**Kick-off: gantry workstation for laying adhesive in battery trays**

Firms that rebuild traction battery packs lay thermal adhesive by hand before the modules go in. We want to sell them a floor-standing gantry robot workstation with its own table and a separate operator console that can be rolled aside. We plan 20 a year. It is a middle-priced machine: cost matters, but less than downtime.

**The tray (given)**
- Body 2,400 x 1,666 mm, 135 mm high, 1,790 mm deep over its front and rear ledges. Loaded, up to 800 kg.
- Front ledge: a 20.5 mm hole 800 mm left of the middle and a 20.5 x 26 mm slot 800 mm right, both 873 mm ahead of the middle.
- Pockets reach 930 mm left, 850 mm right and 740 mm to front and rear. Their floor is 18 mm above the underside; fitted modules stand 150 mm above it.
- A crane sets it down within 7 mm. Its underside should rest 750 to 900 mm above the floor. Its paint must not be marked.

**Dispensing**
- Two components, 1:1 by volume, about 50 Pa s, with abrasive filler, fed at 28 bar.
- At least 120 ml a shot, in 12 s or less.
- Reach every pocket to within 15 mm of its floor, and a purge point off the tray. Pass 100 mm above fitted modules.
- Beads within 2 mm of the taught path.

**Motion**
- 500 mm/s level, 250 mm/s vertical, with 25 kg of the customer's own equipment on the head.

**Site**
- Floor space 4.2 x 3.2 m, console included. Empty mass under 1,600 kg.
- 380 V three-phase, 4 kW; air at 6 bar.
- The customer's cell provides the fence. IEC 60204-1 and ISO 13849 apply. On a stop nothing may drop, and the feed may not run on.

We have the usual machine builder's shop: machining, welding, sheet work and assembly. Outside firms cast, mould, extrude, grind, cut gears, heat-treat and coat.

---

**What the tray asks of the machine**

The pocket field is 1,780 x 1,480 mm, and the purge point lies outside it. I set the strokes at 2,360 mm across, 2,050 mm front to back and 370 mm up and down. The loaded tray weighs 8,000 N. A tray never sits evenly, so each support is sized for 2,000 N, as if only four carried it. The vertical slide lifts a head of about 34 kg, 25 kg of customer's equipment and about 5 kg of carriage: 64 x 9.81 = 630 N.

**Move the bridge, not the tray**

A fixed bridge over a sliding tray would be stiffer. But a tray 1,790 mm deep that travels 1,480 mm needs 3,270 mm before any frame is added, and we have 3,200. So the tray stands still and the bridge runs on two side modules, 2,740 mm apart, on six posts.

**A table that stays light**

The frame is welded from S235 tube: 60 mm square legs and posts, 80 x 60 mm rails, nine levelling feet. The deck is 20 mm 6061 aluminium in two halves, about 7.1 m2 x 0.02 x 2,700 = 384 kg. Steel of the same thickness would weigh 1,116 kg and take the machine past 2,000 kg. Steel of 10 mm weighs 558 kg and has only 0.38 of the aluminium's bending stiffness.

Ten acetal blocks, 105 mm high, lift the tray to 805 mm and spare its paint. Steel sleeves carry the screws' preload, because acetal creeps. Four side stops have 20 degree ramps that gather 8 mm. Then two 20 mm pins, tapered to 4 mm, enter the tray's hole and slot. The pins seat in the deck, to keep their side load off the front blocks.

**One module section for three axes**

At 500 mm/s a 20 mm ball screw of 20 mm lead turns at 1,500 rpm. Over 2,400 mm it whirls near 450 rpm. So the two long axes have toothed belts, 30 mm wide. The vertical axis is short and must hold a load, so it gets a 16 x 10 mm ball screw and a motor with a spring brake.

All four modules share one 6063 extrusion, 136 mm wide, about 8.4 m of it per machine. That justifies a die at 20 machines a year. Extrusions are not straight enough for guides, so the rail seats and shoulder are milled. Each carriage rides on four size 20 ball blocks. The overhanging slide and head put about 130 Nm on the bridge's rails, and the customer's 25 kg, 200 mm ahead of the head plate, 245 N x 0.44 m = 108 Nm. The rails are 84 mm apart: 238 / 0.084 / 2 = 1.4 kN a block, a small part of its rating.

**Force against need**

- **Front to back:** about 200 kg at 2 m/s2 needs 400 N. Each side has a 2.4 Nm servo and a 10:1 gearbox on a pulley of 25.5 mm radius: 2.4 x 10 x 0.9 / 0.0255 = 850 N, so 1,700 N together. One motor with a 20 mm cross shaft would be cheaper, but at 850 N on the far belt the shaft's twist lets that side lag 1.2 mm.
- **Across:** one such drive, 850 N, for under 100 kg.
- **Vertical:** 2.4 x 0.9 x 2 pi / 0.010 = 1,350 N against 630 N. 250 mm/s is 1,500 rpm.
- **Posts:** 1,700 N shared by six posts, at a lever of 686 mm, bends them 0.28 mm.

**Keeping the bridge from twisting**

The module is an open trough with a loose cover, which is weak in torsion. A 140 x 60 x 5 mm steel tube is screwed to both its base slots. Taken over the full span of 2,740 mm, the tube alone would sag 0.39 mm under the 84 kg of slide, head and load; the module shares that. Its twist moves the nozzle back about 0.7 mm. With the joints' give I estimate 1.0 mm.

The left bridge foot is dowelled. The right one floats until the bridge has been run end to end and squared.

**Metering an abrasive paste**

Gear pumps would wear on the filler. Two pistons of 30 mm bore under one crosshead keep 1:1 by geometry: 2 x 707 mm2 x 100 mm = 141 ml. At 28 bar they push back with 3,960 N. A 1.27 Nm servo, a 3:1 gearbox and a 20 x 5 mm screw give 1.27 x 3 x 0.85 x 2 pi / 0.005 = 4,070 N. That leaves almost nothing for seal friction at rated torque. Over a 10 s shot and a 14 s refill the root mean square is 0.65 of it, so the motor can give more during the shot; the friction has to be measured.

Check valves will not do, because a 28 bar feed would push straight through them to the mixer. A rotary spool joins each cylinder either to its inlet or to the mixer, and shuts all ports in between. An air actuator turns it. Each component has its own hardened sleeve, and each sleeve end drains by itself, so leaks never meet. The components first touch inside a disposable mixer.

Two 12 mm cheeks brace the plate that takes the screw's thrust. I estimate that dosing then moves the nozzle 0.4 mm.

**Making twenty a year**

Most plates and housings, and the manifold, are milled from 6061 without tooling. Cylinders, pistons and shafts are turned. Trays, guards and the console are laser cut, and folded where they need it. The welded posts will not end in one plane, so an aluminium pad on each is skimmed to suit. Dowel pairs enter one round hole and one short slot, so pitch errors never jam them and pieces stay interchangeable. Rails, screws, bearings, motors, gearboxes, couplings, air valves and controls are bought.

**Cables, hoses and console**

Three energy chains follow the axes. The left one feeds the bridge's motor. The right one and the one along the bridge carry power, signals, air and both adhesive hoses to the head. The console stands on castors and holds five drives, the controller and the safety relay. A stop cuts the drives' torque, sets the vertical and dosing brakes and vents the air from the feed pumps.

**Building and servicing it**

Weld, paint and level the frame. Lower each deck half 200 mm inboard and slide it out under the post caps. Build the modules on the bench, bolt on the side modules, square the bridge, then hang the slide and the head. For new piston seals the crosshead slides off to the front, the rod guides unscrew and the pistons lift out. The mixer comes off with its threaded shroud.

**Check against the brief**

- Tray set-down and height: met, 8 mm gathered, 805 mm.
- Tray's paint: missed. It rests on acetal, but a tray that comes down off centre rubs on the side stops' aluminium ramps and on the steel pins, and the stops' steel jack screws stand 1 mm from its sides. Before release the ramps, the jack screws' tips and the pins' upper ends must be faced with acetal; its strength and wear have to be worked out, and a painted tray tried on it.
- 800 kg: met; 2,000 N on a side block stresses the deck to about 18 MPa, and it yields at about 240.
- Reach: met inside the limit switches, with 22 mm to spare at the rear pockets. The tray's rear rim is out of reach. At the purge cup the paste falls about 170 mm.
- Nozzle height: met, 12 mm above the pocket floor at the switch and 240 mm above fitted modules. It meets the lower buffer at 8 mm, and an overrun can squeeze that by about 4 mm more.
- Speeds: met on rated force, with 25 kg on the head; 500 mm/s is 500 / 160 x 10 x 60 = 1,875 rpm of the motors' 3,000. Fixing the 25 kg: met. The four M6 threads in the middle plate are enough only for a camera or a sensor, so the head plate's free lower end has four M8 threads, 120 mm apart across and 70 mm in height. The equipment's centre may lie up to 200 mm ahead of the plate; its bracket passes the mixer on both sides, and all of it stays within the plate's width and above its lower edge. When the vertical drive brakes with its peak of 4,000 N, the 25 kg take 4,000 x 25 / 64 = 1,560 N. That puts 1,560 x 0.2 / 0.07 / 2 = 2.2 kN on each upper screw, about a tenth of what an M8 bears.
- Shot: met, 141 ml. Time: to be tested; about 10 s at 50 Pa s, longer with thicker paste.
- Bead within 2 mm: to be tested. At 2 m/s2 the estimates for the bridge's twist, the dosing force, the posts (400 N on all six) and the side belts' stretch (200 N at 470 N/mm) add up to 1.0 + 0.4 + 0.1 + 0.4 = 1.9 mm. That leaves little to spare, so along a bead the controller should keep to 1 m/s2, which brings posts and belts to 0.2 mm and the sum to 1.6 mm; that is to be tested.
- Abrasive filler: life not shown. Cylinders and pistons are unhardened 304 steel; their wear and the seals' must be tested with the paste, and the bores hard-chromed if they score.
- Console rolled aside: not yet. It has castors, but its eleven cables to the table are drawn without slack and need a loop as long as the move.
- Floor space: met, about 3.65 x 2.85 m. Equipment that reaches more than 154 mm ahead of the head plate adds the excess to the depth, so it may reach 500 mm ahead at most: 2.85 + 0.35 = 3.2 m.
- Mass: met, 1,335 kg estimated.
- Supply: met; all axes at rated force and full speed give 1.65 kW, and the 24 V supply adds 0.24 kW, before losses. At 6 bar the spool's actuator gives 9.2 Nm; whether that turns it in filled paste is to be tested.
- Stop: not fully shown. Brakes and vent valve are provided, and the spool never joins the feed to the mixer. The head asks 630 x 0.010 / (2 pi) = 1.0 Nm of the vertical brake; its rating and the drop before it sets have to be worked out. The standards are to be assessed.
- Cost: not costed; parts and shop hours must be priced before release.

One question and one trade-off remain. The parked head overhangs a rear corner of the tray, so the crane must lower the tray about 250 mm forward and move it back. Equipment that reaches more than 154 mm ahead of the head plate adds the excess to that. The buyer has yet to say whether the crane and its slings can do this; if not, the side modules must grow to the rear. The large laser-cut sheets need their edges deburred by hand before coating.

The vertical drive's housing is round. On it a flat guard alone would leave gaps of 17 mm at its sides, and a finger could reach the turning coupling through them. So a flat frame, 50 mm wide, is milled around the housing's window, and the clear guard lies on it all round.

The model does not yet have the change due before release: it still shows the ramps, jack screws and pins without acetal facings.

design.py (build123d, millimetres) builds the pieces and their assembly, and ends with product, the parts list, where each made piece names the folder of its shop programs. Part 1 of 5:

FILE: design.py
"""Three-axis gantry that lays two-component adhesive in battery trays, with its table and console."""
import math

from build123d import *


UP, DOWN, RIGHT, LEFT, BACK, FRONT = (0, 0, 1), (0, 0, -1), (1, 0, 0), (-1, 0, 0), (0, 1, 0), (0, -1, 0)
BOTH = (-1, 1)
PITCH = {3: 0.5, 4: 0.7, 5: 0.8, 6: 1, 8: 1.25, 10: 1.5, 12: 1.75, 20: 2.5}
CLEAR = {3: 3.4, 4: 4.5, 5: 5.5, 6: 6.6, 8: 9, 10: 11}
HEAD_ROOM = {3: 6, 4: 8, 5: 10, 6: 11, 8: 14}
LEAD_IN = 0.5
PLAY = 0.04  # off a pilot or a slip-fit shaft
DOWEL_D, DOWEL_L, DOWEL_DEEP = 6, 16, 10
DOWEL_SLOT_L, DOWEL_SLOT_W = DOWEL_D + 1, DOWEL_D + 0.05  # for the second dowel of a pair
ALU, EXTRUDED, SHEET_ALU, POM, PC = "aluminium 6061-T6", "aluminium 6063-T6", "aluminium 5052-H32", "acetal (POM)", "PC"
S235, DC01, GALVANISED, C45, O1, SS304, SS420 = "mild steel S235", "steel DC01", "galvanised steel DX51D", "steel C45", "tool steel O1", "stainless steel 304", "stainless steel 420"

# Table
TABLE_X, TABLE_Y, DECK_Z, DECK_T, DECK_GAP = 2800, 2570, 700, 20, 1
TUBE, RAIL_H, TUBE_WALL, TUBE_R, VENT = 60, 80, 5, 7.5, 6
LEG_X, LEG_Y = (TABLE_X - TUBE) / 2, (TABLE_Y - TUBE) / 2
FRAME_Z0, FRAME_Z1, RAIL_CAP_T = 140, DECK_Z - DECK_T, 3
LEG_L = FRAME_Z1 - RAIL_H - FRAME_Z0
JOIST_X = 700  # cross members under the deck
DECK_SCREWS_X, DECK_SINK = (22, JOIST_X, 1378), 22.4  # for an ISO 10642 M10 head
BOSS_D, BOSS_L = 20, 15  # tapped bosses welded flush into the tubes
FOOT_PLATE, FOOT_PLATE_T, FOOT_D, STUD_TOP, STUD_HOLE = 170, 15, 220, 205, 24
FOOT_X, FOOT_Y = (TABLE_X - FOOT_PLATE) / 2, (TABLE_Y - FOOT_PLATE) / 2
POSTS_Y, POST_L = (-1000, 0, 1000), 590
NOTCH_X, NOTCH_Y = 95, 150
CAP_Y, CAP_T, PAD_Y, PAD_T, PAD_SCREW_Y, WASHER_T = 165, 20, 150, 20, 55, 4
BLOCK_W, BLOCK_H, FRONT_BLOCK_L, REAR_BLOCK_L, SIDE_BLOCK_L, BLOCK_SINK = 220, 105, 310, 520, 310, 14
BLOCKS_X, BLOCK_END_Y, SIDE_BLOCK_Y = (-760, 0, 760), 1110, 575
BLOCK_SCREWS = [(x, s * 80) for x in (22, 280) for s in BOTH]  # from the block's outer end
BLOCK_BEVEL, SPARE_THREADS = 6, [(45, 0), (105, 0)]
PIN_AT, SLEEVE_HOLE, SLEEVE_FLANGE = (85, 40), 11.1, 2
PIN_X, PIN_Y = BLOCKS_X[2] + PIN_AT[1], PIN_AT[0] - BLOCK_END_Y
PIN_D, PIN_H, PIN_TAPER, PIN_TIP, PIN_SPIGOT, PIN_THREAD, PIN_HOLE = 20, 24, 18, 4, 14, 17, 20.2
STOP_AT, STOP_T, STOP_L, STOP_H, STOP_SCREWS, STOP_JACKS, STOP_JACK_Z = 186, 25, 190, 42, [(-4, s * 80) for s in BOTH], (-50, 0, 50), 14
STOP_RAMP, STOP_SLOPE, STOP_SINK = 22, 20, 20  # the ramp toward the tray
CUP_X, CUP_Z, CUP_OUT, CUP_D, CUP_DEEP, CUP_SENSOR_AT = -1130, 665, 90, 112, 75, (52, -155)
HOLDER, HOLDER_T, HOLDER_H, HOLDER_WEB, HOLDER_SCREW, HOLDER_DROP = 170, 18, 48, 12, 70, 33
TRAY_X, TRAY_Y, TRAY_H, TRAY_AT_Y, TRAY_CORNER, TRAY_FLOOR, TRAY_DECK, TRAY_LEDGE, TRAY_PLAY = 2400, 1666, 135, -152, 150, 18, 115, 27, 1
POCKETS = ((-490, 860), (450, 785))  # middle and length of the battery modules in each column
POCKET_PITCH, BATTERY_W, BATTERY_H = 500, 456, 132
BASE_BOX_AT, BASE_BOX, BASE_BOX_SCREW = (-1000, -860), (160, 300, 110), 162
DUMP_VALVE, DUMP_SCREWS = (60, 110, 48), [(0, s * 35) for s in BOTH]
TRAY_SENSOR_AT, TRAY_SENSOR_HOLE = (-1000, -400), 45

# Linear modules: x along the stroke, y across, z up from the base
MOD_W, MOD_H, MOD_WALL, MOD_BEVEL, SLOT_Z0, SLOT_Z1 = 136, 115, 3, 12, 68, 86
SEAT_Z, TROUGH_Y, TROUGH_Z, AXIS_Z, RAIL_Y = 40, 28, 20, 56, 42
SHOULDER_Y, SEAT_STOCK, BODY_DOWELS = 52, 1, [(s * 34, 34) for s in BOTH]  # the extrusions have stock on the guides' seats
BASE_SLOT_Y, BASE_LIP, SIDE_SLOT_Z, SIDE_LIP = 48, 4.5, 9, 1.8  # for slot 8 and slot 5 nuts
BODY_PORTS = [(s * y, z) for y, z in ((32, 9), (60, 31)) for s in BOTH]
COVER_PORTS, PORT_THREAD, SHIM_T = [(s * 46, 107) for s in BOTH], 18, 2
LENGTH = {"X": 2360, "Y": 2930, "Z": 700}
STROKE = {"X": 2050, "Y": 2360, "Z": 370}  # from buffer to buffer
POSE = {"X": 1000, "Y": 1150, "Z": 95}  # the carriage, from the middle toward the drive end
RAIL_HOLES = {"X": 39, "Y": 45, "Z": 11, "Ram": 5}
RAIL_PITCH, RAIL_END = 60, 20
RAIL_HOLE_D = {20: 6, 15: 4.5}  # the screw holes of size 20 and size 15 rails
# rail width, height, screw, counterbore and its depth; block height, width, length, holes along and across
GUIDE = {20: (20, 17.5, 5, 9.5, 8.5, 30, 44, 77.5, 36, 32), 15: (15, 15, 4, 7.5, 5.3, 28, 34, 61.4, 26, 26)}
LEAD_HOLE_X, LEAD_HOLE_Y, LEAD_HOLE_D = {"X": 1100, "Y": 1295, "Z": 300}, -11, 16
HUB_X = {"X": 1120, "Y": 1275, "Z": 280}  # sensor hubs
SWITCH_Y, SWITCH_H, SWITCH_SEAT, SWITCH_SCREW, HOME_BACK = -23, 7.5, 4, 14, 80
LIMIT_BACK = {"X": 20, "Y": 20, "Z": 4}  # from full speed X and Y stop in 13 and Z in 3, with the signal's 10 ms
DOG_L, DOG_T, DOG_H, DOG_THREAD, DOG_SCREWS = 50, 8, 40, 11, [(s * 15, SWITCH_Y) for s in BOTH]
END_T, BUFFER_AT, BUFFER_L = 16, (46, 78), {"X": 40, "Y": 40, "Z": 15}  # an overrun squeezes X's and Y's by 16 of the 20 that are free, and Z's by 4 of 8
CAR_L, CAR_W, CAR_Z0, CAR_Z1, CAR_TOP, WING_Y, SADDLE_T, SADDLE_SINK = 230, 180, 70, 84, 130, 71, 15, 8.5
HUMP_Y, HUMP_Z, TUNNEL_Y, TUNNEL_Z, BLOCK_X, BLOCK_GRIP = 36, 108, 17, 85, 70, 7
CAR_END, CAR_NOTCH = 97, (36, 76, 6.5)  # belt clamps and nut bracket sit in a notch at each end
BUFFER_POST = {axis: (LENGTH[axis] - STROKE[axis] - CAR_L) // 2 - BUFFER_L[axis] for axis in "YZ"}
SADDLE_TOP = CAR_TOP + SADDLE_T
WING_SCREWS = [(a * 95, b * 80) for a in BOTH for b in BOTH]
WING_DOWELS = [(0, b * 80) for b in BOTH]
LOAD_SCREWS = [(a * BASE_SLOT_Y, b * 40) for a in BOTH for b in BOTH]
LOAD_DOWELS = [(0, s * 48) for s in BOTH]
FOOT_SCREWS, FOOT_HOLE = [(x, s * 38) for x in (20, 90) for s in BOTH], 10
PULL_SCREWS, NUT_DOWELS = [(s * 9, 93) for s in BOTH], [(s * 15, 102) for s in BOTH]
BELT_W, BELT_PITCH, TEETH, BELT_BACK, BELT_LAND = 30, 5, 32, 1.2, 0.6  # HTD 5M
PULLEY_R = round(TEETH * BELT_PITCH / (2 * math.pi), 2)
BELT_TOP, BELT_UNDER = AXIS_Z + PULLEY_R + BELT_BACK, AXIS_Z + PULLEY_R - BELT_LAND
CLAMP_L, CLAMP_W, CLAMP_TOP, CLAMP_SINK = 36, 52, 103, 7
CLAMP_SCREWS = [(a * 10, b * 20) for a in BOTH for b in BOTH]
BOX_L, BOX_W, BOX_H, BOX_AXIS, BOX_BORE, BOX_SINK, LID_T = 96, 76, 90, 50, 60, 48, 2
BELT_WINDOW = (36, 58, 6.5)
BOX_SCREWS = [(a * 7, b * 38) for a in BOTH for b in BOTH]
TENSION_SCREWS, TENSION_L, TENSION_THREAD = [(a * 20, b * 38) for a in BOTH for b in BOTH], 30, 24
BELT_L = {axis: 2 * (LENGTH[axis] + 2 * (END_T + BOX_AXIS) - CAR_END) + TEETH * BELT_PITCH for axis in "XY"}  # just taut with the idler's housing home
IDLER_GAP = {"X": 6, "Y": 7}  # jacked out so far, of 12 at most, the idlers stretch the belts by 12 and 14 to 1,400 N
BOX_DOWELS, LONG_DOWEL_L, BOX_DOWEL_DEEP = [(a * 28, 0) for a in BOTH], 24, 17
LID_SCREWS = [(a * 30, b * 37) for a in BOTH for b in BOTH]
COVER_SCREWS = [(a * 27, b * 27) for a in BOTH for b in BOTH]
COVER_SQ, COVER_T, SPIGOT_L = 70, 7, 14
BEARING = {"6004": (20, 42, 12, 27), "6000": (10, 26, 8, 15.1), "7001": (12, 28, 8, 17.1), "15TAC47": (15, 47, 15, 27)}
BEARING_AT, BEARING_FLOAT, JOURNAL = BOX_W / 2 - SPIGOT_L, 0.2, 20.01  # end play in each seat, and the m5 journal
PULLEY_BORE, PULLEY_W, KEY_W, KEY_L, KEY_DEEP, DRIVE_END = 22, 36, 6, 28, 3.5, 88
BELL_L, BELL_WINDOW, BELL_WINDOW_Z, FLANGE_T, FLANGE_SINK, COUPLING_AT, COUPLING_TURN = 96, (40, 70, 6.5), 56, 14, 10, 62, -30
FLANGE_SQ, FLANGE_R, GEAR_PILOT, GEAR_PCD, GEAR_FLANGE, GEAR_L = 92, 4, 60, 112, 12, 115
GEAR_D, GEAR_RECESS, GEAR_RECESS_AT = 80, (36, 54, 4), (33, 48)
MOTOR_SQ, MOTOR_CORNERS, MOTOR_PILOT, MOTOR_PCD, MOTOR_FLANGE, MOTOR_SHAFT = 80, 104, 70, 90, 8, 19  # 80 mm servo flange
MOTOR_L = {"Belt": 157, "Z": 165, "Dose": 126}
PLUG_OUT, PLUGS_DOWN = 60, (72, 20)  # power and encoder plugs, from the motor's back
LANTERN_H, LANTERN_D, LANTERN_FOOT, LANTERN_HEAD, LANTERN_BORE, LANTERN_PILOT, LANTERN_SINK = 121, 76, 12, 30, 46, 40, 11
LANTERN_WINDOW, LANTERN_WINDOW_Z, Z_COUPLING_AT, KEY_HOLE = (34, 66, 6.5), 52, 59, (14, 102)
PANE, PANE_SCREWS = (50, 94, 2), [(s * 14, 6) for s in BOTH]  # the clear guard over a coupling's window
NUT_BRACKET_T, HUB_SEAT, SUN_SCREW = 25, 4, (13, GEAR_L - 14)
# diameter, length, lower and upper bore, clamp screw and its length
COUPLING = {"Belt": (55, 66, 20, 20, 5, 16), "Z": (40, 50, 10, MOTOR_SHAFT, 4, 12), "Dose": (40, 50, 12, 20, 4, 12)}
# screw diameter, lead; nut body, length, flange, width over its flats, bolt circle, bolt
BALL_SCREW = {"Z": (16, 10, 28, 57, 48, 40, 38, 5), "Dose": (20, 5, 36, 51, 58, 44, 47, 6)}
NUT_FLANGE, Z_SCREW_WAY, Z_SCREW_END_WAY, FLANGE_BORE, KEY_HOLE_D = 10, 23, 18, 48, 9

# Gantry
SIDE_Z = FRAME_Z1 + POST_L + CAP_T + PAD_T
BRIDGE_Y, BRIDGE_Z, Z_MODULE_Z = 975, 1570, 1625
KNEE_W, KNEE_T, KNEE_BASE, KNEE_TOE, KNEE_HEEL, KNEE_RIB, KNEE_SCREW = 116, 20, 25, -65, 110, 20, 35  # bridge feet
KNEE_FACE, KNEE_AXIS = BRIDGE_Y - POSE["X"], BRIDGE_Z - SIDE_Z - SADDLE_TOP
TRAY_W, TRAY_T, SIDE_TRAY_L, SIDE_TRAY_DROP, SIDE_TRAY_SCREWS = 115, 2, 2380, 15, (-1135, -345, 345, 1135)
CABLE_WAY_D, CABLE_WAY_AT = 70, (1145, 55)  # a hole in each end of the side trays
BRIDGE_TRAY_DROP, BRIDGE_TRAY_SCREWS = 95, (-1120, -400, 400, 1120)  # it hangs behind the stiffener, low enough for a chain of radius 125
BRIDGE_TRAY_HOLE = 7  # ISO 273 coarse for M6
STIFFENER_L, STIFFENER_H = 2400, 140  # hollow section 140 x 60 x 5
STIFFENER_SCREWS = [(a * x, b * BASE_SLOT_Y) for b in BOTH for a in BOTH for x in (210, 635, 1060, 1160)]
ARM_T, ARM_W, ARM_L, ARM_H, ARM_AT, ARM_SCREW, ARM_SCREW_Z = 3, 65, 245, 173, 77.5, 18, 12
Z_ARM_T, Z_ARM_W, Z_ARM_L, Z_ARM_X, Z_ARM_Z = 4, 70, 325, 126, 1694
Z_ARM_EDGE, Z_ARM_TAPER, Z_ARM_SCREWS = 12, (20, 170), (20, 46)
AIR_D, CABLE_D, POWER_D, HOSE_D = 6, 6.5, 8, 16.6  # DN12 PTFE hose, smooth inside and convoluted outside: bore 13.6, 60 bar, least radius 38
# across a tray, lane and size
LEADS = {"Z power": (18.5, POWER_D), "dose power": (27, POWER_D), "earth": (34.5, CABLE_D), "Z encoder": (41.5, CABLE_D), "dose encoder": (48.5, CABLE_D),
         "bus": (55.5, CABLE_D), "air": (62, AIR_D), "hose A": (73.5, HOSE_D), "hose B": (90.5, HOSE_D)}
MODULE_LEADS = ((40, CABLE_D), (25, POWER_D), (55, CABLE_D))  # switches, motor and encoder
CHAIN_END, CHAIN_FLOOR, CHAIN_H, CHAIN_LINK = 30, 3, 26, 8  # the energy chains' end links
CHAIN_OFF = 5  # the chains are set out from the trays' uprights, so that they pass the screw heads
GRIP_SCREWS, GRIP_W, GRIP_H, GRIP_ON_TRAY, GRIP_ON_ARM = (9, 104), 16, 22, 160, 22  # cable clamps
GRIP_STEPS = [(14, 99.5, CABLE_D - 0.7), (14, 31.5, POWER_D - 0.7), (65, 99.5, HOSE_D - 0.3)]  # from, to and height
RISER_Y, RISER_PITCH = -965, {-1: 7, 1: -8}  # where cables come up beside the front posts
BULKHEADS = {"air": (1040, CHAIN_OFF + 72), "hose A": (920, CHAIN_OFF + 76), "hose B": (960, CHAIN_OFF + 98)}  # inlets in the right tray
TAG_L, TAG_AXIS, HEAD_EARTH = 26, 4.5, (82, 0, 45)  # ring terminals
MODULE_EARTH = {"X": (-1165, RIGHT), "Y": (-1290, BACK), "Z": (280, LEFT)}  # along the slot, and the way that the wire leaves

# Head: from the front of its plate, level with the middle of the Z carriage
HEAD_TOP, HEAD_BOTTOM, DADO = 234, -380, 2
PAYLOAD_SCREWS = [(s * 60, z) for z in (-360, -290) for s in BOTH]  # M8, for the customer's equipment
TOP_T, TOP_DEEP, HEAD_GRIP_Y = 16, 105, -106
TOP_SCREWS, TOP_DOWELS = [(s * x, SADDLE_T / 2) for x in (20, 78) for s in BOTH], [(s * 60, SADDLE_T / 2) for s in BOTH]
MID_TOP, MID_T, MID_W, MID_DEEP, HOSE_WAY, MID_SPARES = -131, 22, 200, 154, (82, 95), (86, -108)
THRUST_PAD_D, THRUST_PAD_H = 68, 16
SHELF_SCREWS = (-68, -46, 46, 68)
SCREW_Y, BARREL_X, BARREL_Y, DOSE = -39, 28, -127, 100
RAM_W, RAM_Y0, RAM_Y1, RAM_Z0, RAM_Z1, RAM_RAIL_X, RAM_RAIL_Z, RAM_BLOCKS, RAM_SINK = 134, -10, -73, 21, 183, 48, 48, (54, 136), 4.5
CROSS_T, CROSS_W, CROSS_NOSE, CROSS_KNEE, CROSS_DEEP, CROSS_SCREWS = 20, 150, 96, 110, 148, [(s * 48, y) for s in BOTH for y in (-38, -62)]
RAM_BUFFERS, RAM_BUFFER_L, RAM_BORE, COUPLING_ROOM, TOP_THREAD, ROD_THREAD = [(s * 67, -18) for s in BOTH], 15, 24, 44, 14, 16
CHEEK_X, CHEEK_T, CHEEK_DEEP, CHEEK_H, GUARD_T = 74, 12, 76, 151, 1.5
CHEEK_SCREWS, CHEEK_FEET, KEY_WAY = (61, 111, 141), (-29, 0, 29), (16, 7.5)  # up its edges, along its foot, and the way to a carriage screw
KEY_WAY_Z = WING_SCREWS[0][0] - MID_TOP
BASE_TOP, BASE_T, BASE_DEEP, VALVE_W, VALVE_DEEP, VALVE_H, BARREL_SINK = -242, 22, 152, 110, 103, 44, 4
VALVE_RELIEF = 0.5  # behind the valve block, so that the manifold seats on its tongue alone
BARREL_D, BARREL_NECK, BORE, BARREL_L, GUIDE_D, GUIDE_L, GUIDE_IN, FINE = 44, 42, 30, 200, 36, 141, 12, 1.5
GUIDE_SLOT, GUIDE_SLOT_Z, GUIDE_THREAD = (46, 12), 72, 24
ROD_D, PISTON_L, PISTON_HEAD = 24, 324, 26
PISTON_GROOVES = {"Piston lip seal": (24, 5, 5.5), "Piston guide band": (27, 6, 14), "Piston seal": (25, 4, 21.5)}  # root, width and middle
SPOOL_D, SPOOL_Y, SPOOL_Z, SPOOL_PLAY, TANG, TANG_OFFSET = 24, -57, 20, 0.03, (5, 6, 0.5), 1
TANG_PLAY = 0.15  # off the actuator's tang
LINER_D, LINER_L, LINER_RINGS, LINER_KEY, PARTING_W = 32, 36, (-14, 14), (7.2, 2.5), 4  # the valve's sleeves, and the seal between them
DRAIN_D, DRAINS = 6, [(s * x, -49) for x in (6, 50) for s in BOTH]
SPOOL_GROOVE, PORT_SINK = (26.4, 2), 120  # root and width for O-rings of 1.5, and the angle at the spool's ports
SPOOL_RETAINER, SPOOL_RETAINER_SCREWS, OUTLET_SEAL = (48, 20, 2), [(s * 18.6, 10.75) for s in BOTH], (12, 1.2)  # the plate behind the spool, and the recesses of the nose's O-rings
PASSAGE, INLET_Y, OUTLET_Y, OUTLET_X, TRANSFER_Z, TIE_Y = 8.5, -25, -82, 8, -13, -95
SMALL_PASSAGE, GAUGE_PASSAGE, GAUGE_Y, SPOOL_PORTS = 7.5, 6, -92, ((7.5, 13.5), (7, 13))
PLUG_CORE, PLUG_DEEP, PLUG_DRILLED, PLUG_SUNK = 9, 11, 15, 1  # M10 x 1 ports for DIN 906 plugs and the pressure sensors
G14, G14_PITCH, G14_CORE, G14_DEEP = 13.16, 1.337, 11.8, 11  # G1/4 pipe thread
ELBOW_H, ELBOW_TAIL, ELBOW_TURN = 14, 22, -25
UNF, UNF_PITCH, UNF_CORE, NOSE_CONE = 22.22, 1.814, 20.4, (16.5, 14.5, 8)  # 7/8-14 UNF nose for bell-mouthed mixers
NOSE_D, NOSE_FLANGE, NOSE_RELIEF, NOSE_THREAD, NOSE_SINK, NOSE_PCD = 48, 20, 3, 12, 2, 39
NOSE_L = NOSE_FLANGE + NOSE_RELIEF + NOSE_THREAD + NOSE_CONE[2]
NOSE_INLET, NOSE_PORT_D, NOSE_PORT_X, NOSE_PORT_DEEP = 15, 5.6, 3.5, 38
MIXER_L, MIXER_HEAD, MIXER_ON = 310, 10, 6
SHROUD_D, SHROUD_BORE, SHROUD_L, SHROUD_THREAD, SHROUD_SEAT = 30, 17, 300, 14, 23
VANE_SCREWS, VANE_D, VANE_ROOM, VANE_L, SOLENOID_AT, SOLENOID_SCREW, SOLENOID_H, HEAD_HUB = [(-24.2, 14), (24.2, 14), (0, -28)], 63, 68, 45, (-74, -68), 36, 53, (-72, 0, -190)
VANE_SEAT, VANE_PORTS, VANE_SHAFT, VANE_R, VANE_Z = 40, (28, 12), 10, 23, (7, 38)  # the actuator's screw seats, air ports, shaft and vanes
RETAINER_D, RETAINER_T, RETAINER_PCD, RETAINER_NIP = 70, 5, 58, 0.6  # the outer rings stand proud of their seat, so the retainer clamps them

# Console: from the middle of its lower rear edge; the door faces -x
CONSOLE_AT, CON_W, CON_D, CON_H, CON_T, FLOOR_T = (-1640, -758, 70), 680, 375, 911, 1.5, 3
CON_TOP, SLOPE_RUN, SLOPE, NOSE, NOSE_H, CON_LIP = 50, 205, 30, 50, 50, 20
DESK_Z = CON_H - SLOPE_RUN * math.tan(math.radians(SLOPE))
CON_IN = CON_W - 2 * CON_T
OPENING_W, OPENING_Z0, OPENING_Z1, DOOR_GAP, DOOR_DEEP, PIVOT = 626, 30, 712, 3.5, 20, 10
DOOR_W, DOOR_H, DOOR_Z = OPENING_W - 2 * DOOR_GAP, OPENING_Z1 - OPENING_Z0 - 2 * DOOR_GAP, (OPENING_Z0 + OPENING_Z1) / 2
LOCK_Y, LOCK_Z, PANEL_HOLE = -253, 330, 22.3  # 22 mm panel hole
LUG_L, LUG_W, LUG_T, BACK_SCREWS_Z = 45, 17, 5, (60, 450, 840)
SCREEN_AT, SCREEN, SCREEN_CUT = (120, 128), (172, 240, 6), (150, 206)  # down the slope, across
SCREEN_SCREWS = [(a * 60, b * 112) for a in BOTH for b in BOTH]
STOP_BUTTON_AT, LAMP_AT = (172, -188), (80, -188)
BUTTONS = [(-280, 224), (-280, 32), (-343, -146)]
CASTORS, CASTOR_HOLES = [(x, s * 300) for x in (-335, -50) for s in BOTH], 56
WHEEL_D, WHEEL_W, WHEEL_Z, CASTOR_TRAIL = 50, 32, -45, 30
FAN_AT, GRILLE_AT, FAN_CUT, FAN_HOLES = (-150, 795), (-200, 90), 92, 108  # on the back
GLANDS_Y, GLAND_Z, GLAND_D, ISOLATOR_AT, ISOLATOR_DEEP = (160, 240), 90, 25, (-280, 640), 70
ENTRY_AT, ENTRY, ENTRY_CUT, ENTRY_PITCH, ENTRY_HOLES = (-60, 110), (140, 50, 14), (124, 20, 4), 12, (124, 36)  # the servo cables' way out
FLOOR_EARTH, DOOR_EARTH, BACK_EARTH = (-260, 200), (250, 120), (20, 60)
PLATE_W, PLATE_Z0, PLATE_Z1, PLATE_T, PLATE_OFF, CLINCH_HOLE = 600, 170, 710, 2, 20, 5.4
PLATE_POSTS = [(s * 285, z) for s in BOTH for z in (185, 695)]
DIN_L, DIN_ROWS, DIN_SCREWS, DRIVES_Y, DRIVES_Z, DRIVE_SCREW = 540, (235, 380), (-260, 0, 260), (-160, -80, 0, 80, 160), 585, 92
# place across, row; width, height, depth
DIN_UNITS = {"Breaker": (215, 1, 54, 85, 70), "Mains filter": (155, 1, 50, 110, 85), "Contactor": (98, 1, 45, 80, 88), "Safety relay": (55, 1, 23, 100, 112),
             "Power supply": (-5, 1, 63, 125, 114), "Motion PLC": (-145, 1, 180, 100, 85), "Terminal strip": (0, 0, 420, 50, 45), "Fuse block": (-235, 0, 36, 80, 70)}


# ---- Features

def at(point=(0, 0, 0), way=UP, x=None):
    """The place whose z runs along way."""
    return Plane(origin=point, x_dir=x or (BACK if abs(way[0]) > 0.9 else RIGHT), z_dir=way).location


def level(spots, z):
    return [(x, y, z) for x, y in spots]


def across(x, spots, z=0):
    return [(x, u, z + v) for u, v in spots]


def square(along, side=None, x=0, y=0):
    return [(x + a * along / 2, y + b * (side or along) / 2) for a in BOTH for b in BOTH]


def bolt_circle(d, x=0, y=0):
    return square(d / math.sqrt(2), None, x, y)


def block(x0, x1, y0, y1, z0, z1, mode=Mode.ADD):
    with Locations(((x0 + x1) / 2, (y0 + y1) / 2, (z0 + z1) / 2)):
        Box(abs(x1 - x0), abs(y1 - y0), abs(z1 - z0), mode=mode)


def slab(width, depth, radius, z0, z1, plane=Plane.XY, mode=Mode.ADD):
    with BuildSketch(plane.offset(z0)) as outline:
        RectangleRounded(width, depth, radius)
    extrude(outline.sketch, amount=z1 - z0, mode=mode)


def boss(points, way, d, height):
    with Locations(*[at(p, way) for p in points]):
        Cylinder(d / 2, height, align=(Align.CENTER, Align.CENTER, Align.MIN))


def turned(profile, mode=Mode.ADD):
    with BuildSketch(Plane.XZ) as half:
        Polygon(*profile, align=None)
    revolve(half.sketch, Axis.Z, mode=mode)


def drill(points, way, d, depth):
    """Holes from the face that looks along way."""
    with Locations(*[at(p, way) for p in points]):
        Cylinder(d / 2, depth, align=(Align.CENTER, Align.CENTER, Align.MAX), mode=Mode.SUBTRACT)


def passage(points, way, d, depth):
    """Holes that end in the point of a 140 degree drill."""
    drill(points, way, d, depth)
    with Locations(*[at(p, way) * Pos(0, 0, -depth) for p in points]):
        Cone(0, d / 2, d / 2 * math.tan(math.radians(20)), align=(Align.CENTER, Align.CENTER, Align.MAX), mode=Mode.SUBTRACT)


def sink(points, way, d, depth, angle=90):
    with Locations(*[at(p, way) for p in points]):
        Cone(d / 2, d / 2 + depth * math.tan(math.radians(angle / 2)), depth, align=(Align.CENTER, Align.CENTER, Align.MAX), mode=Mode.SUBTRACT)


def tapped(points, way, m, depth):
    """Blind threads, drilled four pitches deeper."""
    drill(points, way, m, depth)
    drill(points, way, round(m - PITCH[m] + 0.01, 1), depth + 4 * PITCH[m])


def counterbored(points, way, m, depth, head):
    drill(points, way, CLEAR[m], depth)
    drill(points, way, HEAD_ROOM[m], head)


def seat(points, way, d, depth):
    """H7 bores with a lead-in."""
    drill(points, way, d, depth)
    sink(points, way, d, LEAD_IN)


def hole_and_slot(points, way, depth):
    """For a pair of dowels: an H7 bore that locates, and a slot that points at it and only clocks. Both have a lead-in."""
    hole, slot = points
    seat([hole], way, DOWEL_D, depth)
    face = Plane(origin=slot, x_dir=Vector(slot) - Vector(hole), z_dir=way)
    with BuildSketch(face) as outline:
        SlotOverall(DOWEL_SLOT_L, DOWEL_SLOT_W)
    extrude(outline.sketch, amount=-depth, mode=Mode.SUBTRACT)
    with BuildSketch(face) as mouth:
        SlotOverall(DOWEL_SLOT_L + 2 * LEAD_IN, DOWEL_SLOT_W + 2 * LEAD_IN)
    extrude(mouth.sketch, amount=-LEAD_IN, taper=45, mode=Mode.SUBTRACT)


def spigot(d, length):
    """A pilot under z = 0 for a bore of d."""
    r = (d - PLAY) / 2
    turned([(0, 0), (0, -length), (r - LEAD_IN, -length), (r, LEAD_IN - length), (r, 0)])


def folded(plane, middle, t, width):
    """Sheet along its middle line, bent at an inside radius of one thickness."""
    with BuildSketch(plane) as section:
        with BuildLine():
            FilletPolyline(*middle, radius=1.5 * t)
        trace(line_width=t)
    extrude(section.sketch, amount=width / 2, both=True)


def steel_tube(height, length, plane=Plane.YZ):
    with BuildSketch(plane) as section:
        RectangleRounded(TUBE, height, TUBE_R)
        RectangleRounded(TUBE - 2 * TUBE_WALL, height - 2 * TUBE_WALL, TUBE_R - TUBE_WALL, mode=Mode.SUBTRACT)
    extrude(section.sketch, amount=length / 2, both=True)


def hexagon(flats, z0, z1, mode=Mode.ADD):
    with BuildSketch(Plane.XY.offset(z0)) as outline:
        RegularPolygon(flats / 2, 6, major_radius=False)
    extrude(outline.sketch, amount=z1 - z0, mode=mode)


# ---- Table

def make_leg():
    with BuildPart() as leg:
        steel_tube(TUBE, LEG_L, Plane.XY)
        drill([(0, TUBE / 2, LEG_L / 2 - TUBE)], BACK, VENT, TUBE_WALL)  # weld vent
    return leg.part


def make_post():
    with BuildPart() as post:
        steel_tube(TUBE, POST_L, Plane.XY)
        drill([(0, TUBE / 2, TUBE - POST_L / 2)], BACK, VENT, TUBE_WALL)  # weld vent
    return post.part


def make_top_rail():
    with BuildPart() as rail:
        steel_tube(RAIL_H, TABLE_X - 2 * RAIL_CAP_T)
        drill([(s * x, 0, RAIL_H / 2) for x in DECK_SCREWS_X for s in BOTH], UP, BOSS_D, TUBE_WALL)
        drill([(CUP_X + s * HOLDER_SCREW, -TUBE / 2, CUP_Z - HOLDER_DROP - FRAME_Z1 + RAIL_H / 2) for s in BOTH], FRONT, BOSS_D, TUBE_WALL)
    return rail.part


def make_cross_member():
    with BuildPart() as rail:
        steel_tube(RAIL_H, LEG_Y - TUBE)
        drill([(0, 0, RAIL_H / 2)], UP, BOSS_D, TUBE_WALL)
        drill([(0, 0, -RAIL_H / 2)], DOWN, VENT, TUBE_WALL)  # weld vent
    return rail.part


def make_frame_boss():
    with BuildPart() as bush:
        boss([(0, 0, 0)], DOWN, BOSS_D, BOSS_L)
        Hole(5)  # M10
    return bush.part


def lower_rail(length):
    with BuildPart() as rail:
        steel_tube(RAIL_H, length)
        drill([(s * (length / 2 + TUBE - FOOT_PLATE / 2), 0, -RAIL_H / 2) for s in BOTH], DOWN, STUD_HOLE, TUBE_WALL)  # room for a foot's stud
        drill([(0, 0, -RAIL_H / 2)], DOWN, VENT, TUBE_WALL)
    return rail.part


def make_lower_long_rail():
    return lower_rail(LEG_X - TUBE)


def make_lower_cross_rail():
    return lower_rail(LEG_Y - TUBE)


def make_rail_cap():
    with BuildPart() as cap:
        slab(TUBE, RAIL_H, TUBE_R, 0, RAIL_CAP_T)
    return cap.part


def make_foot_plate():
    with BuildPart() as plate:
        slab(FOOT_PLATE, FOOT_PLATE, TUBE_R, 0, FOOT_PLATE_T)
        Hole(10)  # M20
    return plate.part


def make_post_cap():
    with BuildPart() as cap:
        slab(MOD_W, CAP_Y, 5, 0, CAP_T)
        drill(level(square(2 * BASE_SLOT_Y, 2 * PAD_SCREW_Y), CAP_T), UP, CLEAR[8] + 1, CAP_T)
    return cap.part


def make_module_pad():
    """Each is skimmed to suit its post, which brings the six into one plane."""
    with BuildPart() as pad:
        slab(MOD_W, PAD_Y, 3, 0, PAD_T)
        drill(level(square(2 * BASE_SLOT_Y, 2 * PAD_SCREW_Y), PAD_T), UP, CLEAR[8], PAD_T)
    return pad.part


def deck_screws():
    ends = [(x, s * LEG_Y) for x in DECK_SCREWS_X for s in BOTH]
    return ends + [(x, 0) for x in DECK_SCREWS_X[:2]] + [(x, s * LEG_Y / 2) for x in (JOIST_X, LEG_X) for s in BOTH]


def make_deck_half():
    """The right half; turned about, it is the left one."""
    blocks = [(x + v, s * (BLOCK_END_Y - u)) for x in BLOCKS_X for u, v in BLOCK_SCREWS for s in BOTH if x + v > 0]
    blocks += [(TABLE_X / 2 - u, s * SIDE_BLOCK_Y + v) for u, v in BLOCK_SCREWS for s in BOTH]
    with BuildPart() as deck:
        with BuildSketch():
            with Locations(((TABLE_X + DECK_GAP) / 4, 0)):
                RectangleRounded((TABLE_X - DECK_GAP) / 2, TABLE_Y, 2)
            with Locations(*[(TABLE_X / 2, y) for y in POSTS_Y]):
                RectangleRounded(2 * NOTCH_X, NOTCH_Y, 10, mode=Mode.SUBTRACT)
        extrude(amount=-DECK_T)
        drill(level(deck_screws(), 0), UP, CLEAR[10], DECK_T)
        sink(level(deck_screws(), 0), UP, CLEAR[10], (DECK_SINK - CLEAR[10]) / 2)
        drill(level(blocks, 0), UP, 8, DECK_T)
        seat([(PIN_X, s * PIN_Y, 0) for s in BOTH], UP, PIN_SPIGOT, DECK_T)
        drill([(-BASE_BOX_AT[0], s * BASE_BOX_SCREW - BASE_BOX_AT[1], 0) for s in BOTH], UP, 6, DECK_T)
        drill([(-TRAY_SENSOR_AT[0] - SWITCH_SCREW, -TRAY_SENSOR_AT[1] - 4, 0)], UP, 3, DECK_T)
        drill([(-TRAY_SENSOR_AT[0] - TRAY_SENSOR_HOLE, -TRAY_SENSOR_AT[1], 0)], UP, LEAD_HOLE_D, DECK_T)
    return deck.part


def block_plan(length):
    with BuildSketch(mode=Mode.PRIVATE) as plan:
        Rectangle(length, BLOCK_W, align=(Align.MIN, Align.CENTER))
        chamfer(plan.vertices().group_by(Axis.X)[0], BLOCK_BEVEL)
    return plan.sketch


def tray_block(length):
    extrude(block_plan(length), amount=BLOCK_H)
    drill(level(BLOCK_SCREWS, BLOCK_H), UP, SLEEVE_HOLE, BLOCK_H)  # steel sleeves take the screws' preload
    drill(level(BLOCK_SCREWS, BLOCK_H), UP, HEAD_ROOM[8], BLOCK_SINK)


def make_front_block():
    with BuildPart() as support:
        tray_block(FRONT_BLOCK_L)
        drill([(PIN_AT[0], s * PIN_AT[1], BLOCK_H) for s in BOTH], UP, PIN_HOLE, BLOCK_H)  # for a locating pin
    return support.part


def make_rear_block():
    with BuildPart() as support:
        tray_block(REAR_BLOCK_L)
    return support.part


def make_side_block():
    with BuildPart() as support:
        tray_block(SIDE_BLOCK_L)
        tapped([(STOP_AT + x, y, BLOCK_H) for x, y in STOP_SCREWS], UP, 8, 26)
        tapped(level(SPARE_THREADS, BLOCK_H), UP, 6, 15)
    return support.part


def make_side_stop():
    """The ramps gather a tray that comes down 8 aside, and bring it over the pins."""
    edge, ramp = STOP_T / 2, STOP_RAMP * math.tan(math.radians(STOP_SLOPE))
    with BuildPart() as stop:
        slab(STOP_T, STOP_L, 2, 0, STOP_H)
        with BuildSketch(Plane.XZ):
            Polygon((edge, STOP_H - STOP_RAMP), (edge, STOP_H), (edge - ramp, STOP_H), align=None)
        extrude(amount=STOP_L, both=True, mode=Mode.SUBTRACT)
        counterbored(level(STOP_SCREWS, STOP_H), UP, 8, STOP_H, STOP_SINK)
        drill([(-edge, y, STOP_JACK_Z) for y in STOP_JACKS], LEFT, 10, STOP_T)
    return stop.part


def pin_profile():
    r, end, top = (PIN_SPIGOT - PLAY) / 2, 2 - DECK_T, BLOCK_H + PIN_H
    return [(0, end), (r - LEAD_IN, end), (r, end + LEAD_IN), (r, 0), (PIN_D / 2, 0), (PIN_D / 2, top - PIN_TAPER), (PIN_TIP / 2, top), (0, top)]


def make_locating_pin():
    """It stands in the deck and reaches up through a block; its taper gathers 8 each way."""
    with BuildPart() as pin:
        turned(pin_profile())
        tapped([(0, *pin_profile()[0])], DOWN, 8, PIN_THREAD)
    return pin.part


def make_cup_holder():
    with BuildPart() as holder:
        block(-HOLDER / 2, HOLDER / 2, -HOLDER, 0, -HOLDER_T, 0)
        block(-HOLDER / 2, HOLDER / 2, -HOLDER_WEB, 0, -HOLDER_H, 0)
        drill([(0, -CUP_OUT, 0)], UP, CUP_D + 1, HOLDER_T)
        drill([(s * HOLDER_SCREW, 0, -HOLDER_DROP) for s in BOTH], BACK, CLEAR[10], HOLDER_WEB)
        tapped([(CUP_SENSOR_AT[0] + 4, CUP_SENSOR_AT[1] + SWITCH_SCREW, -HOLDER_T)], DOWN, 3, 8)
    return holder.part


# ---- Linear modules

def rail_holes(axis):
    return [(k - (RAIL_HOLES[axis] - 1) / 2) * RAIL_PITCH for k in range(RAIL_HOLES[axis])]


def rail_length(axis):
    return (RAIL_HOLES[axis] - 1) * RAIL_PITCH + 2 * RAIL_END


def switches(axis):
    """Far limit, home and near limit. The dog's leading edge trips them, and it still covers a limit switch when the buffer is squeezed."""
    end = (STROKE[axis] + DOG_L) / 2
    return (LIMIT_BACK[axis] - end, end - HOME_BACK, end - LIMIT_BACK[axis])


def rail_screws(axis):
    return [(x, s * RAIL_Y) for s in BOTH for x in rail_holes(axis)]


def switch_screws(axis):
    return [(x + SWITCH_SCREW, SWITCH_Y + 4) for x in switches(axis)]


def body_section(stock=SEAT_STOCK):
    edge = MOD_W / 2
    with BuildSketch() as section:
        Polygon((0, 0), (edge, 0), (edge, SLOT_Z0), (edge - MOD_WALL, SLOT_Z0), (edge - MOD_WALL, SEAT_Z), (TROUGH_Y, SEAT_Z), (TROUGH_Y, TROUGH_Z), (0, TROUGH_Z), align=None)
        with Locations((0, 9)):  # cells
            RectangleRounded(48, 10, 2, mode=Mode.SUBTRACT)
        with Locations((48, 24)):
            RectangleRounded(32, 14, 2, mode=Mode.SUBTRACT)
        with Locations(BODY_PORTS[-1]):
            Circle(6.5)
        with Locations(BODY_DOWELS[-1]):
            Circle(5.5)
        with Locations((TROUGH_Y, SEAT_Z + stock)):
            Rectangle(SHOULDER_Y - TROUGH_Y, SEAT_STOCK, align=(Align.MIN, Align.MAX))
        with Locations(*BODY_PORTS):
            Circle(2.5, mode=Mode.SUBTRACT)
        with Locations((BASE_SLOT_Y, BASE_LIP)):
            Rectangle(8.2, 2 * BASE_LIP, mode=Mode.SUBTRACT)
            RectangleRounded(16, 8, 0.8, align=(Align.CENTER, Align.MIN), mode=Mode.SUBTRACT)
        with Locations((edge - SIDE_LIP, SIDE_SLOT_Z)):
            Rectangle(2 * SIDE_LIP, 5.4, mode=Mode.SUBTRACT)
            RectangleRounded(5.2, 10, 0.5, align=(Align.MAX, Align.CENTER), mode=Mode.SUBTRACT)
        mirror(about=Plane.YZ)
        with Locations((SHOULDER_Y - stock, SEAT_Z)):  # the master rail's shoulder
            Rectangle(4 + stock, 3, align=(Align.MIN, Align.MIN))
    return section.sketch


SADDLE_DOWELS = [(BRIDGE_Z - Z_MODULE_Z + v, u) for u, v in LOAD_DOWELS]  # they set the Z body plumb


def module_body(axis):
    half = LENGTH[axis] / 2
    with BuildPart() as body:
        with BuildSketch(Plane.YZ):
            add(body_section())
        extrude(amount=half, both=True)
        block(-half, half, -SHOULDER_Y, SHOULDER_Y, SEAT_Z, SLOT_Z0, Mode.SUBTRACT)  # both rail seats and the shoulder are milled
        for s in BOTH:
            drill(across(s * half, BODY_PORTS), (s, 0, 0), 6, PORT_THREAD)
        drill(level(rail_screws(axis), SEAT_Z), UP, 5, 10)
        drill(level(switch_screws(axis), TROUGH_Z), UP, 3, 7)
        drill([(LEAD_HOLE_X[axis], LEAD_HOLE_Y, TROUGH_Z)], UP, LEAD_HOLE_D, TROUGH_Z)
        if axis == "Z":
            hole_and_slot(level(SADDLE_DOWELS, 0), DOWN, DOWEL_DEEP)
            for s in BOTH:
                seat(across(s * half, BODY_DOWELS), (s, 0, 0), DOWEL_D, DOWEL_DEEP)
    return body.part


def make_x_body():
    return module_body("X")


def make_y_body():
    return module_body("Y")


def make_z_body():
    return module_body("Z")


def module_outline(z0, inset=0.0):
    edge, top, bevel = MOD_W / 2 - inset, MOD_H - inset, MOD_BEVEL - 0.6 * inset
    return [(edge, z0), (edge, top - bevel), (edge - bevel, top), (bevel - edge, top), (-edge, top - bevel), (-edge, z0)]


def cover_section():
    with BuildSketch() as section:
        Polygon(*module_outline(SLOT_Z1), align=None)
        Polygon(*module_outline(SLOT_Z1, MOD_WALL), align=None, mode=Mode.SUBTRACT)
        with Locations(*COVER_PORTS):
            Circle(5.5)
            Rectangle(11, 6, align=(Align.CENTER, Align.MIN))
            Circle(2.1, mode=Mode.SUBTRACT)
    return section.sketch


def module_cover(axis):
    with BuildPart() as cover:
        with BuildSketch(Plane.YZ):
            add(cover_section())
        extrude(amount=(LENGTH[axis] - SHIM_T) / 2, both=True)
        for s in BOTH:
            drill(across(s * (LENGTH[axis] - SHIM_T) / 2, COVER_PORTS), (s, 0, 0), 5, PORT_THREAD)
    return cover.part


def make_x_cover():
    return module_cover("X")


def make_y_cover():
    return module_cover("Y")


def make_z_cover():
    return module_cover("Z")


def make_cover_shim():
    """Its gauge is picked to suit the sawn lengths. With it out, the cover tilts up and slides from under the saddle."""
    with BuildPart() as shim:
        with BuildSketch():
            Polygon(*module_outline(SLOT_Z1), align=None)
            with Locations((0, SLOT_Z1)):
                RectangleRounded(MOD_W - 16, 26, 4, mode=Mode.SUBTRACT)
        extrude(amount=SHIM_T)
        drill(level(COVER_PORTS, SHIM_T), UP, CLEAR[5], SHIM_T)
    return shim.part


def end_plate_blank():
    """Inner face at x = 0."""
    with BuildSketch(Plane.YZ) as outline:
        Polygon(*module_outline(0), align=None)
    extrude(outline.sketch, amount=END_T)
    counterbored(across(END_T, BODY_PORTS), RIGHT, 6, END_T, 7)
    counterbored(across(END_T, COVER_PORTS), RIGHT, 5, END_T, 6)
    drill(across(END_T, [BUFFER_AT]), RIGHT, 6, END_T)


def make_end_plate():
    with BuildPart() as plate:
        end_plate_blank()
        slab(*BELT_WINDOW, 0, END_T, Plane.YZ.shift_origin((0, 0, AXIS_Z)), Mode.SUBTRACT)
        drill(across(END_T, BOX_SCREWS, AXIS_Z), RIGHT, 6, END_T)
        seat(across(END_T, BOX_DOWELS, AXIS_Z), RIGHT, DOWEL_D, DOWEL_DEEP)
    return plate.part


def make_z_top_plate():
    with BuildPart() as plate:
        end_plate_blank()
        seat([(END_T, 0, AXIS_Z)], RIGHT, LANTERN_PILOT, LANTERN_SINK)
        drill([(END_T, 0, AXIS_Z)], RIGHT, Z_SCREW_WAY, END_T)
        drill(across(END_T, bolt_circle(GEAR_PCD), AXIS_Z), RIGHT, 6, END_T)
        hole_and_slot(across(0, BODY_DOWELS), LEFT, END_T)
        sink(across(END_T, BODY_DOWELS[:1]), RIGHT, DOWEL_D, LEAD_IN)
    return plate.part


def make_z_bottom_plate():
    with BuildPart() as plate:
        end_plate_blank()
        seat([(0, 0, AXIS_Z)], LEFT, BEARING["6000"][1], 11)  # the bearing floats in it
        drill([(0, 0, AXIS_Z)], LEFT, Z_SCREW_END_WAY, END_T)
        hole_and_slot(across(0, BODY_DOWELS[::-1]), LEFT, DOWEL_DEEP)  # it faces the top plate, and both locate on the same side of the body
    return plate.part


def carriage_section():
    edge, low, high = CAR_W / 2, CAR_Z0 - SEAT_STOCK, CAR_TOP + SEAT_STOCK
    with BuildSketch() as section:
        Polygon((0, TUNNEL_Z), (TUNNEL_Y, TUNNEL_Z), (TUNNEL_Y, low), (edge - 9, low), (edge, low + 9), (edge, high), (WING_Y, high), (WING_Y, CAR_Z1),
                (HUMP_Y, CAR_Z1), (HUMP_Y, HUMP_Z), (0, HUMP_Z), align=None)
        fillet(section.vertices().filter_by(lambda v: v.X > 0), 0.8)
        mirror(about=Plane.YZ)
    return section.sketch


def block_screws():
    return [spot for x, y in square(2 * BLOCK_X, 2 * RAIL_Y) for spot in square(*GUIDE[20][8:], x, y)]

def make_carriage():
    with BuildPart() as carriage:
        with BuildSketch(Plane.YZ):
            add(carriage_section())
        extrude(amount=CAR_L / 2, both=True)
        block(-CAR_L, CAR_L, -CAR_W, CAR_W, CAR_Z0, CAR_TOP, Mode.INTERSECT)  # the blocks' seats and the wings are milled
        counterbored(level(block_screws(), HUMP_Z), UP, 5, HUMP_Z - CAR_Z0, HUMP_Z - CAR_Z0 - BLOCK_GRIP)
        tapped(level(WING_SCREWS, CAR_TOP), UP, 8, 16)
        seat(level(WING_DOWELS, CAR_TOP), UP, DOWEL_D, DOWEL_DEEP)
        counterbored(level(DOG_SCREWS, HUMP_Z), UP, 4, HUMP_Z - CAR_Z0, HUMP_Z - CAR_Z0 - BLOCK_GRIP)
        for s in BOTH:
            slab(*CAR_NOTCH, CAR_Z0, CAR_TOP, Plane((s * CAR_L / 2, 0, 0)), Mode.SUBTRACT)
            tapped(across(s * CAR_END, PULL_SCREWS), (s, 0, 0), 6, 20)
        seat(across(CAR_END, NUT_DOWELS), RIGHT, DOWEL_D, DOWEL_DEEP)
    return carriage.part


def make_switch_dog():
    with BuildPart() as dog:
        block(-DOG_L / 2, DOG_L / 2, SWITCH_Y - DOG_T / 2, SWITCH_Y + DOG_T / 2, -DOG_H, 0)
        tapped(level(DOG_SCREWS, 0), UP, 4, DOG_THREAD)
    return dog.part


def make_saddle_plate():
    with BuildPart() as plate:
        slab(CAR_L, CAR_W, 2, 0, SADDLE_T)
        counterbored(level(WING_SCREWS, SADDLE_T), UP, 8, SADDLE_T, SADDLE_SINK)
        counterbored(level(LOAD_SCREWS, 0), DOWN, 8, SADDLE_T, SADDLE_SINK)
        drill(level(FOOT_SCREWS, SADDLE_T), UP, 8, SADDLE_T)
        hole_and_slot(level(WING_DOWELS, 0), DOWN, SADDLE_T)
        seat(level(LOAD_DOWELS, SADDLE_T), UP, DOWEL_D, DOWEL_DEEP)
    return plate.part


def make_belt_clamp():
    with BuildPart() as clamp:
        slab(CLAMP_L, CLAMP_W, 2, BELT_TOP - CLAMP_TOP, 0)
        drill(level(CLAMP_SCREWS, 0), UP, CLEAR[5], CLAMP_TOP - BELT_TOP)
        counterbored(across(CLAMP_L / 2, PULL_SCREWS, -CLAMP_TOP), RIGHT, 6, CLAMP_L, CLAMP_SINK)
    return clamp.part


def make_pulley_housing():
    """The pulley turns about y; the module lies toward -x."""
    end = BOX_L - BOX_AXIS
    with BuildPart() as housing:
        block(-BOX_AXIS, end, -BOX_W / 2, BOX_W / 2, -BOX_H / 2, BOX_H / 2)
        slab(*BELT_WINDOW, -BOX_AXIS, end, Plane.YZ, Mode.SUBTRACT)
        drill([(0, BOX_W / 2, 0)], BACK, BOX_BORE, BOX_W)
        for s in BOTH:
            sink([(0, s * BOX_W / 2, 0)], (0, s, 0), BOX_BORE, LEAD_IN)
            tapped([(x, s * BOX_W / 2, z) for x, z in COVER_SCREWS], (0, s, 0), 6, 12)
        counterbored(across(end, BOX_SCREWS), RIGHT, 6, BOX_L, BOX_SINK)
        tapped(across(end, LID_SCREWS), RIGHT, 4, 9)
        drill(across(end, TENSION_SCREWS), RIGHT, CLEAR[8], BOX_L - TENSION_THREAD)
        drill(across(-BOX_AXIS, TENSION_SCREWS), LEFT, 8, TENSION_THREAD)
        hole_and_slot(across(-BOX_AXIS, BOX_DOWELS), LEFT, BOX_DOWEL_DEEP)
    return housing.part


def make_housing_lid():
    with BuildPart() as lid:
        slab(BOX_W - 2, BOX_H - 2, 4, 0, LID_T)
        drill(level(LID_SCREWS, LID_T), UP, CLEAR[4], LID_T)
    return lid.part


def make_bearing_cover():
    outside, width = BEARING["6004"][1:3]
    with BuildPart() as cover:
        slab(COVER_SQ, COVER_SQ, 5, 0, COVER_T)
        spigot(BOX_BORE, SPIGOT_L)
        seat([(0, 0, -SPIGOT_L)], DOWN, outside, width + BEARING_FLOAT)
        drill([(0, 0, -SPIGOT_L)], DOWN, outside - 6, width + 3)
        drill(level(COVER_SCREWS, COVER_T), UP, CLEAR[6], COVER_T)
    return cover.part


def make_coupling_housing():
    outside, width = BEARING["6004"][1:3]
    with BuildPart() as housing:
        slab(COVER_SQ, COVER_SQ, 5, 0, BELL_L)
        spigot(BOX_BORE, SPIGOT_L)
        seat([(0, 0, -SPIGOT_L)], DOWN, outside, width + BEARING_FLOAT)
        Hole(outside / 2 - 3)
        seat([(0, 0, BELL_L)], UP, BOX_BORE, BELL_L - 16)
        slab(*BELL_WINDOW, 0, COVER_SQ, Plane.YZ.shift_origin((0, 0, BELL_WINDOW_Z)), Mode.SUBTRACT)
        drill(level(COVER_SCREWS, BELL_L), UP, CLEAR[6], BELL_L)
        tapped(across(COVER_SQ / 2, PANE_SCREWS), RIGHT, 4, 9)
    return housing.part


def make_coupling_guard():
    width, height, t = PANE
    with BuildPart() as pane:
        slab(width, height, 4, 0, t, Plane((0, height / 2, 0)))
        drill(level(PANE_SCREWS, t), UP, CLEAR[4], t)
    return pane.part


def make_gearbox_flange():
    with BuildPart() as flange:
        slab(FLANGE_SQ, FLANGE_SQ, FLANGE_R, 0, FLANGE_T)
        spigot(BOX_BORE, 4)
        Hole(FLANGE_BORE / 2)
        seat([(0, 0, FLANGE_T)], UP, GEAR_PILOT, 4)
        counterbored(level(COVER_SCREWS, FLANGE_T), UP, 6, FLANGE_T, FLANGE_SINK)
        drill(level(bolt_circle(GEAR_PCD), FLANGE_T), UP, 6, FLANGE_T)
    return flange.part


def shaft_profile(end):
    """Journal, collar, pulley seat, journal and, on a drive shaft, the coupling's end."""
    r, hub, out = JOURNAL / 2, (PULLEY_BORE - PLAY) / 2, BEARING_AT + BEARING["6004"][2] + 1
    tail = [(r, out), (r - PLAY / 2, out + 1), (r - PLAY / 2, end - LEAD_IN)] if end > out else [(r, end - LEAD_IN)]
    return [(0, -out), (r - LEAD_IN, -out), (r, LEAD_IN - out), (r, -BEARING_AT), (13, -BEARING_AT), (13, -PULLEY_W / 2), (hub, -PULLEY_W / 2), (hub, BEARING_AT - LEAD_IN),
            (hub - LEAD_IN, BEARING_AT), (r, BEARING_AT), *tail, (r - LEAD_IN, end), (0, end)]


DRIVE_SHAFT, IDLER_SHAFT = shaft_profile(DRIVE_END), shaft_profile(BEARING_AT + BEARING["6004"][2] + 1)


def pulley_shaft(profile):
    with BuildPart() as shaft:
        turned(profile)
        with BuildSketch(Plane.YZ.offset(PULLEY_BORE / 2 - KEY_DEEP)):  # DIN 6885 keyseat
            SlotOverall(KEY_L, KEY_W, rotation=90)
        extrude(amount=KEY_W, mode=Mode.SUBTRACT)
    return shaft.part


def make_drive_shaft():
    return pulley_shaft(DRIVE_SHAFT)


def make_idler_shaft():
    return pulley_shaft(IDLER_SHAFT)


def lantern_bore():
    """From the bearings' seat up to the motor's pilot."""
    r, z0, z1, pilot = BEARING["7001"][1] / 2, 0.2 - LANTERN_SINK, 2 * BEARING["7001"][2] - LANTERN_SINK, MOTOR_PILOT / 2
    return [(r + LEAD_IN, z0), (r, z0 + LEAD_IN), (r, z1), (12, z1), (12, z1 + 4), (LANTERN_BORE / 2, z1 + 4), (LANTERN_BORE / 2, LANTERN_H - 4), (pilot, LANTERN_H - 4),
            (pilot, LANTERN_H - LEAD_IN), (pilot + LEAD_IN, LANTERN_H)]
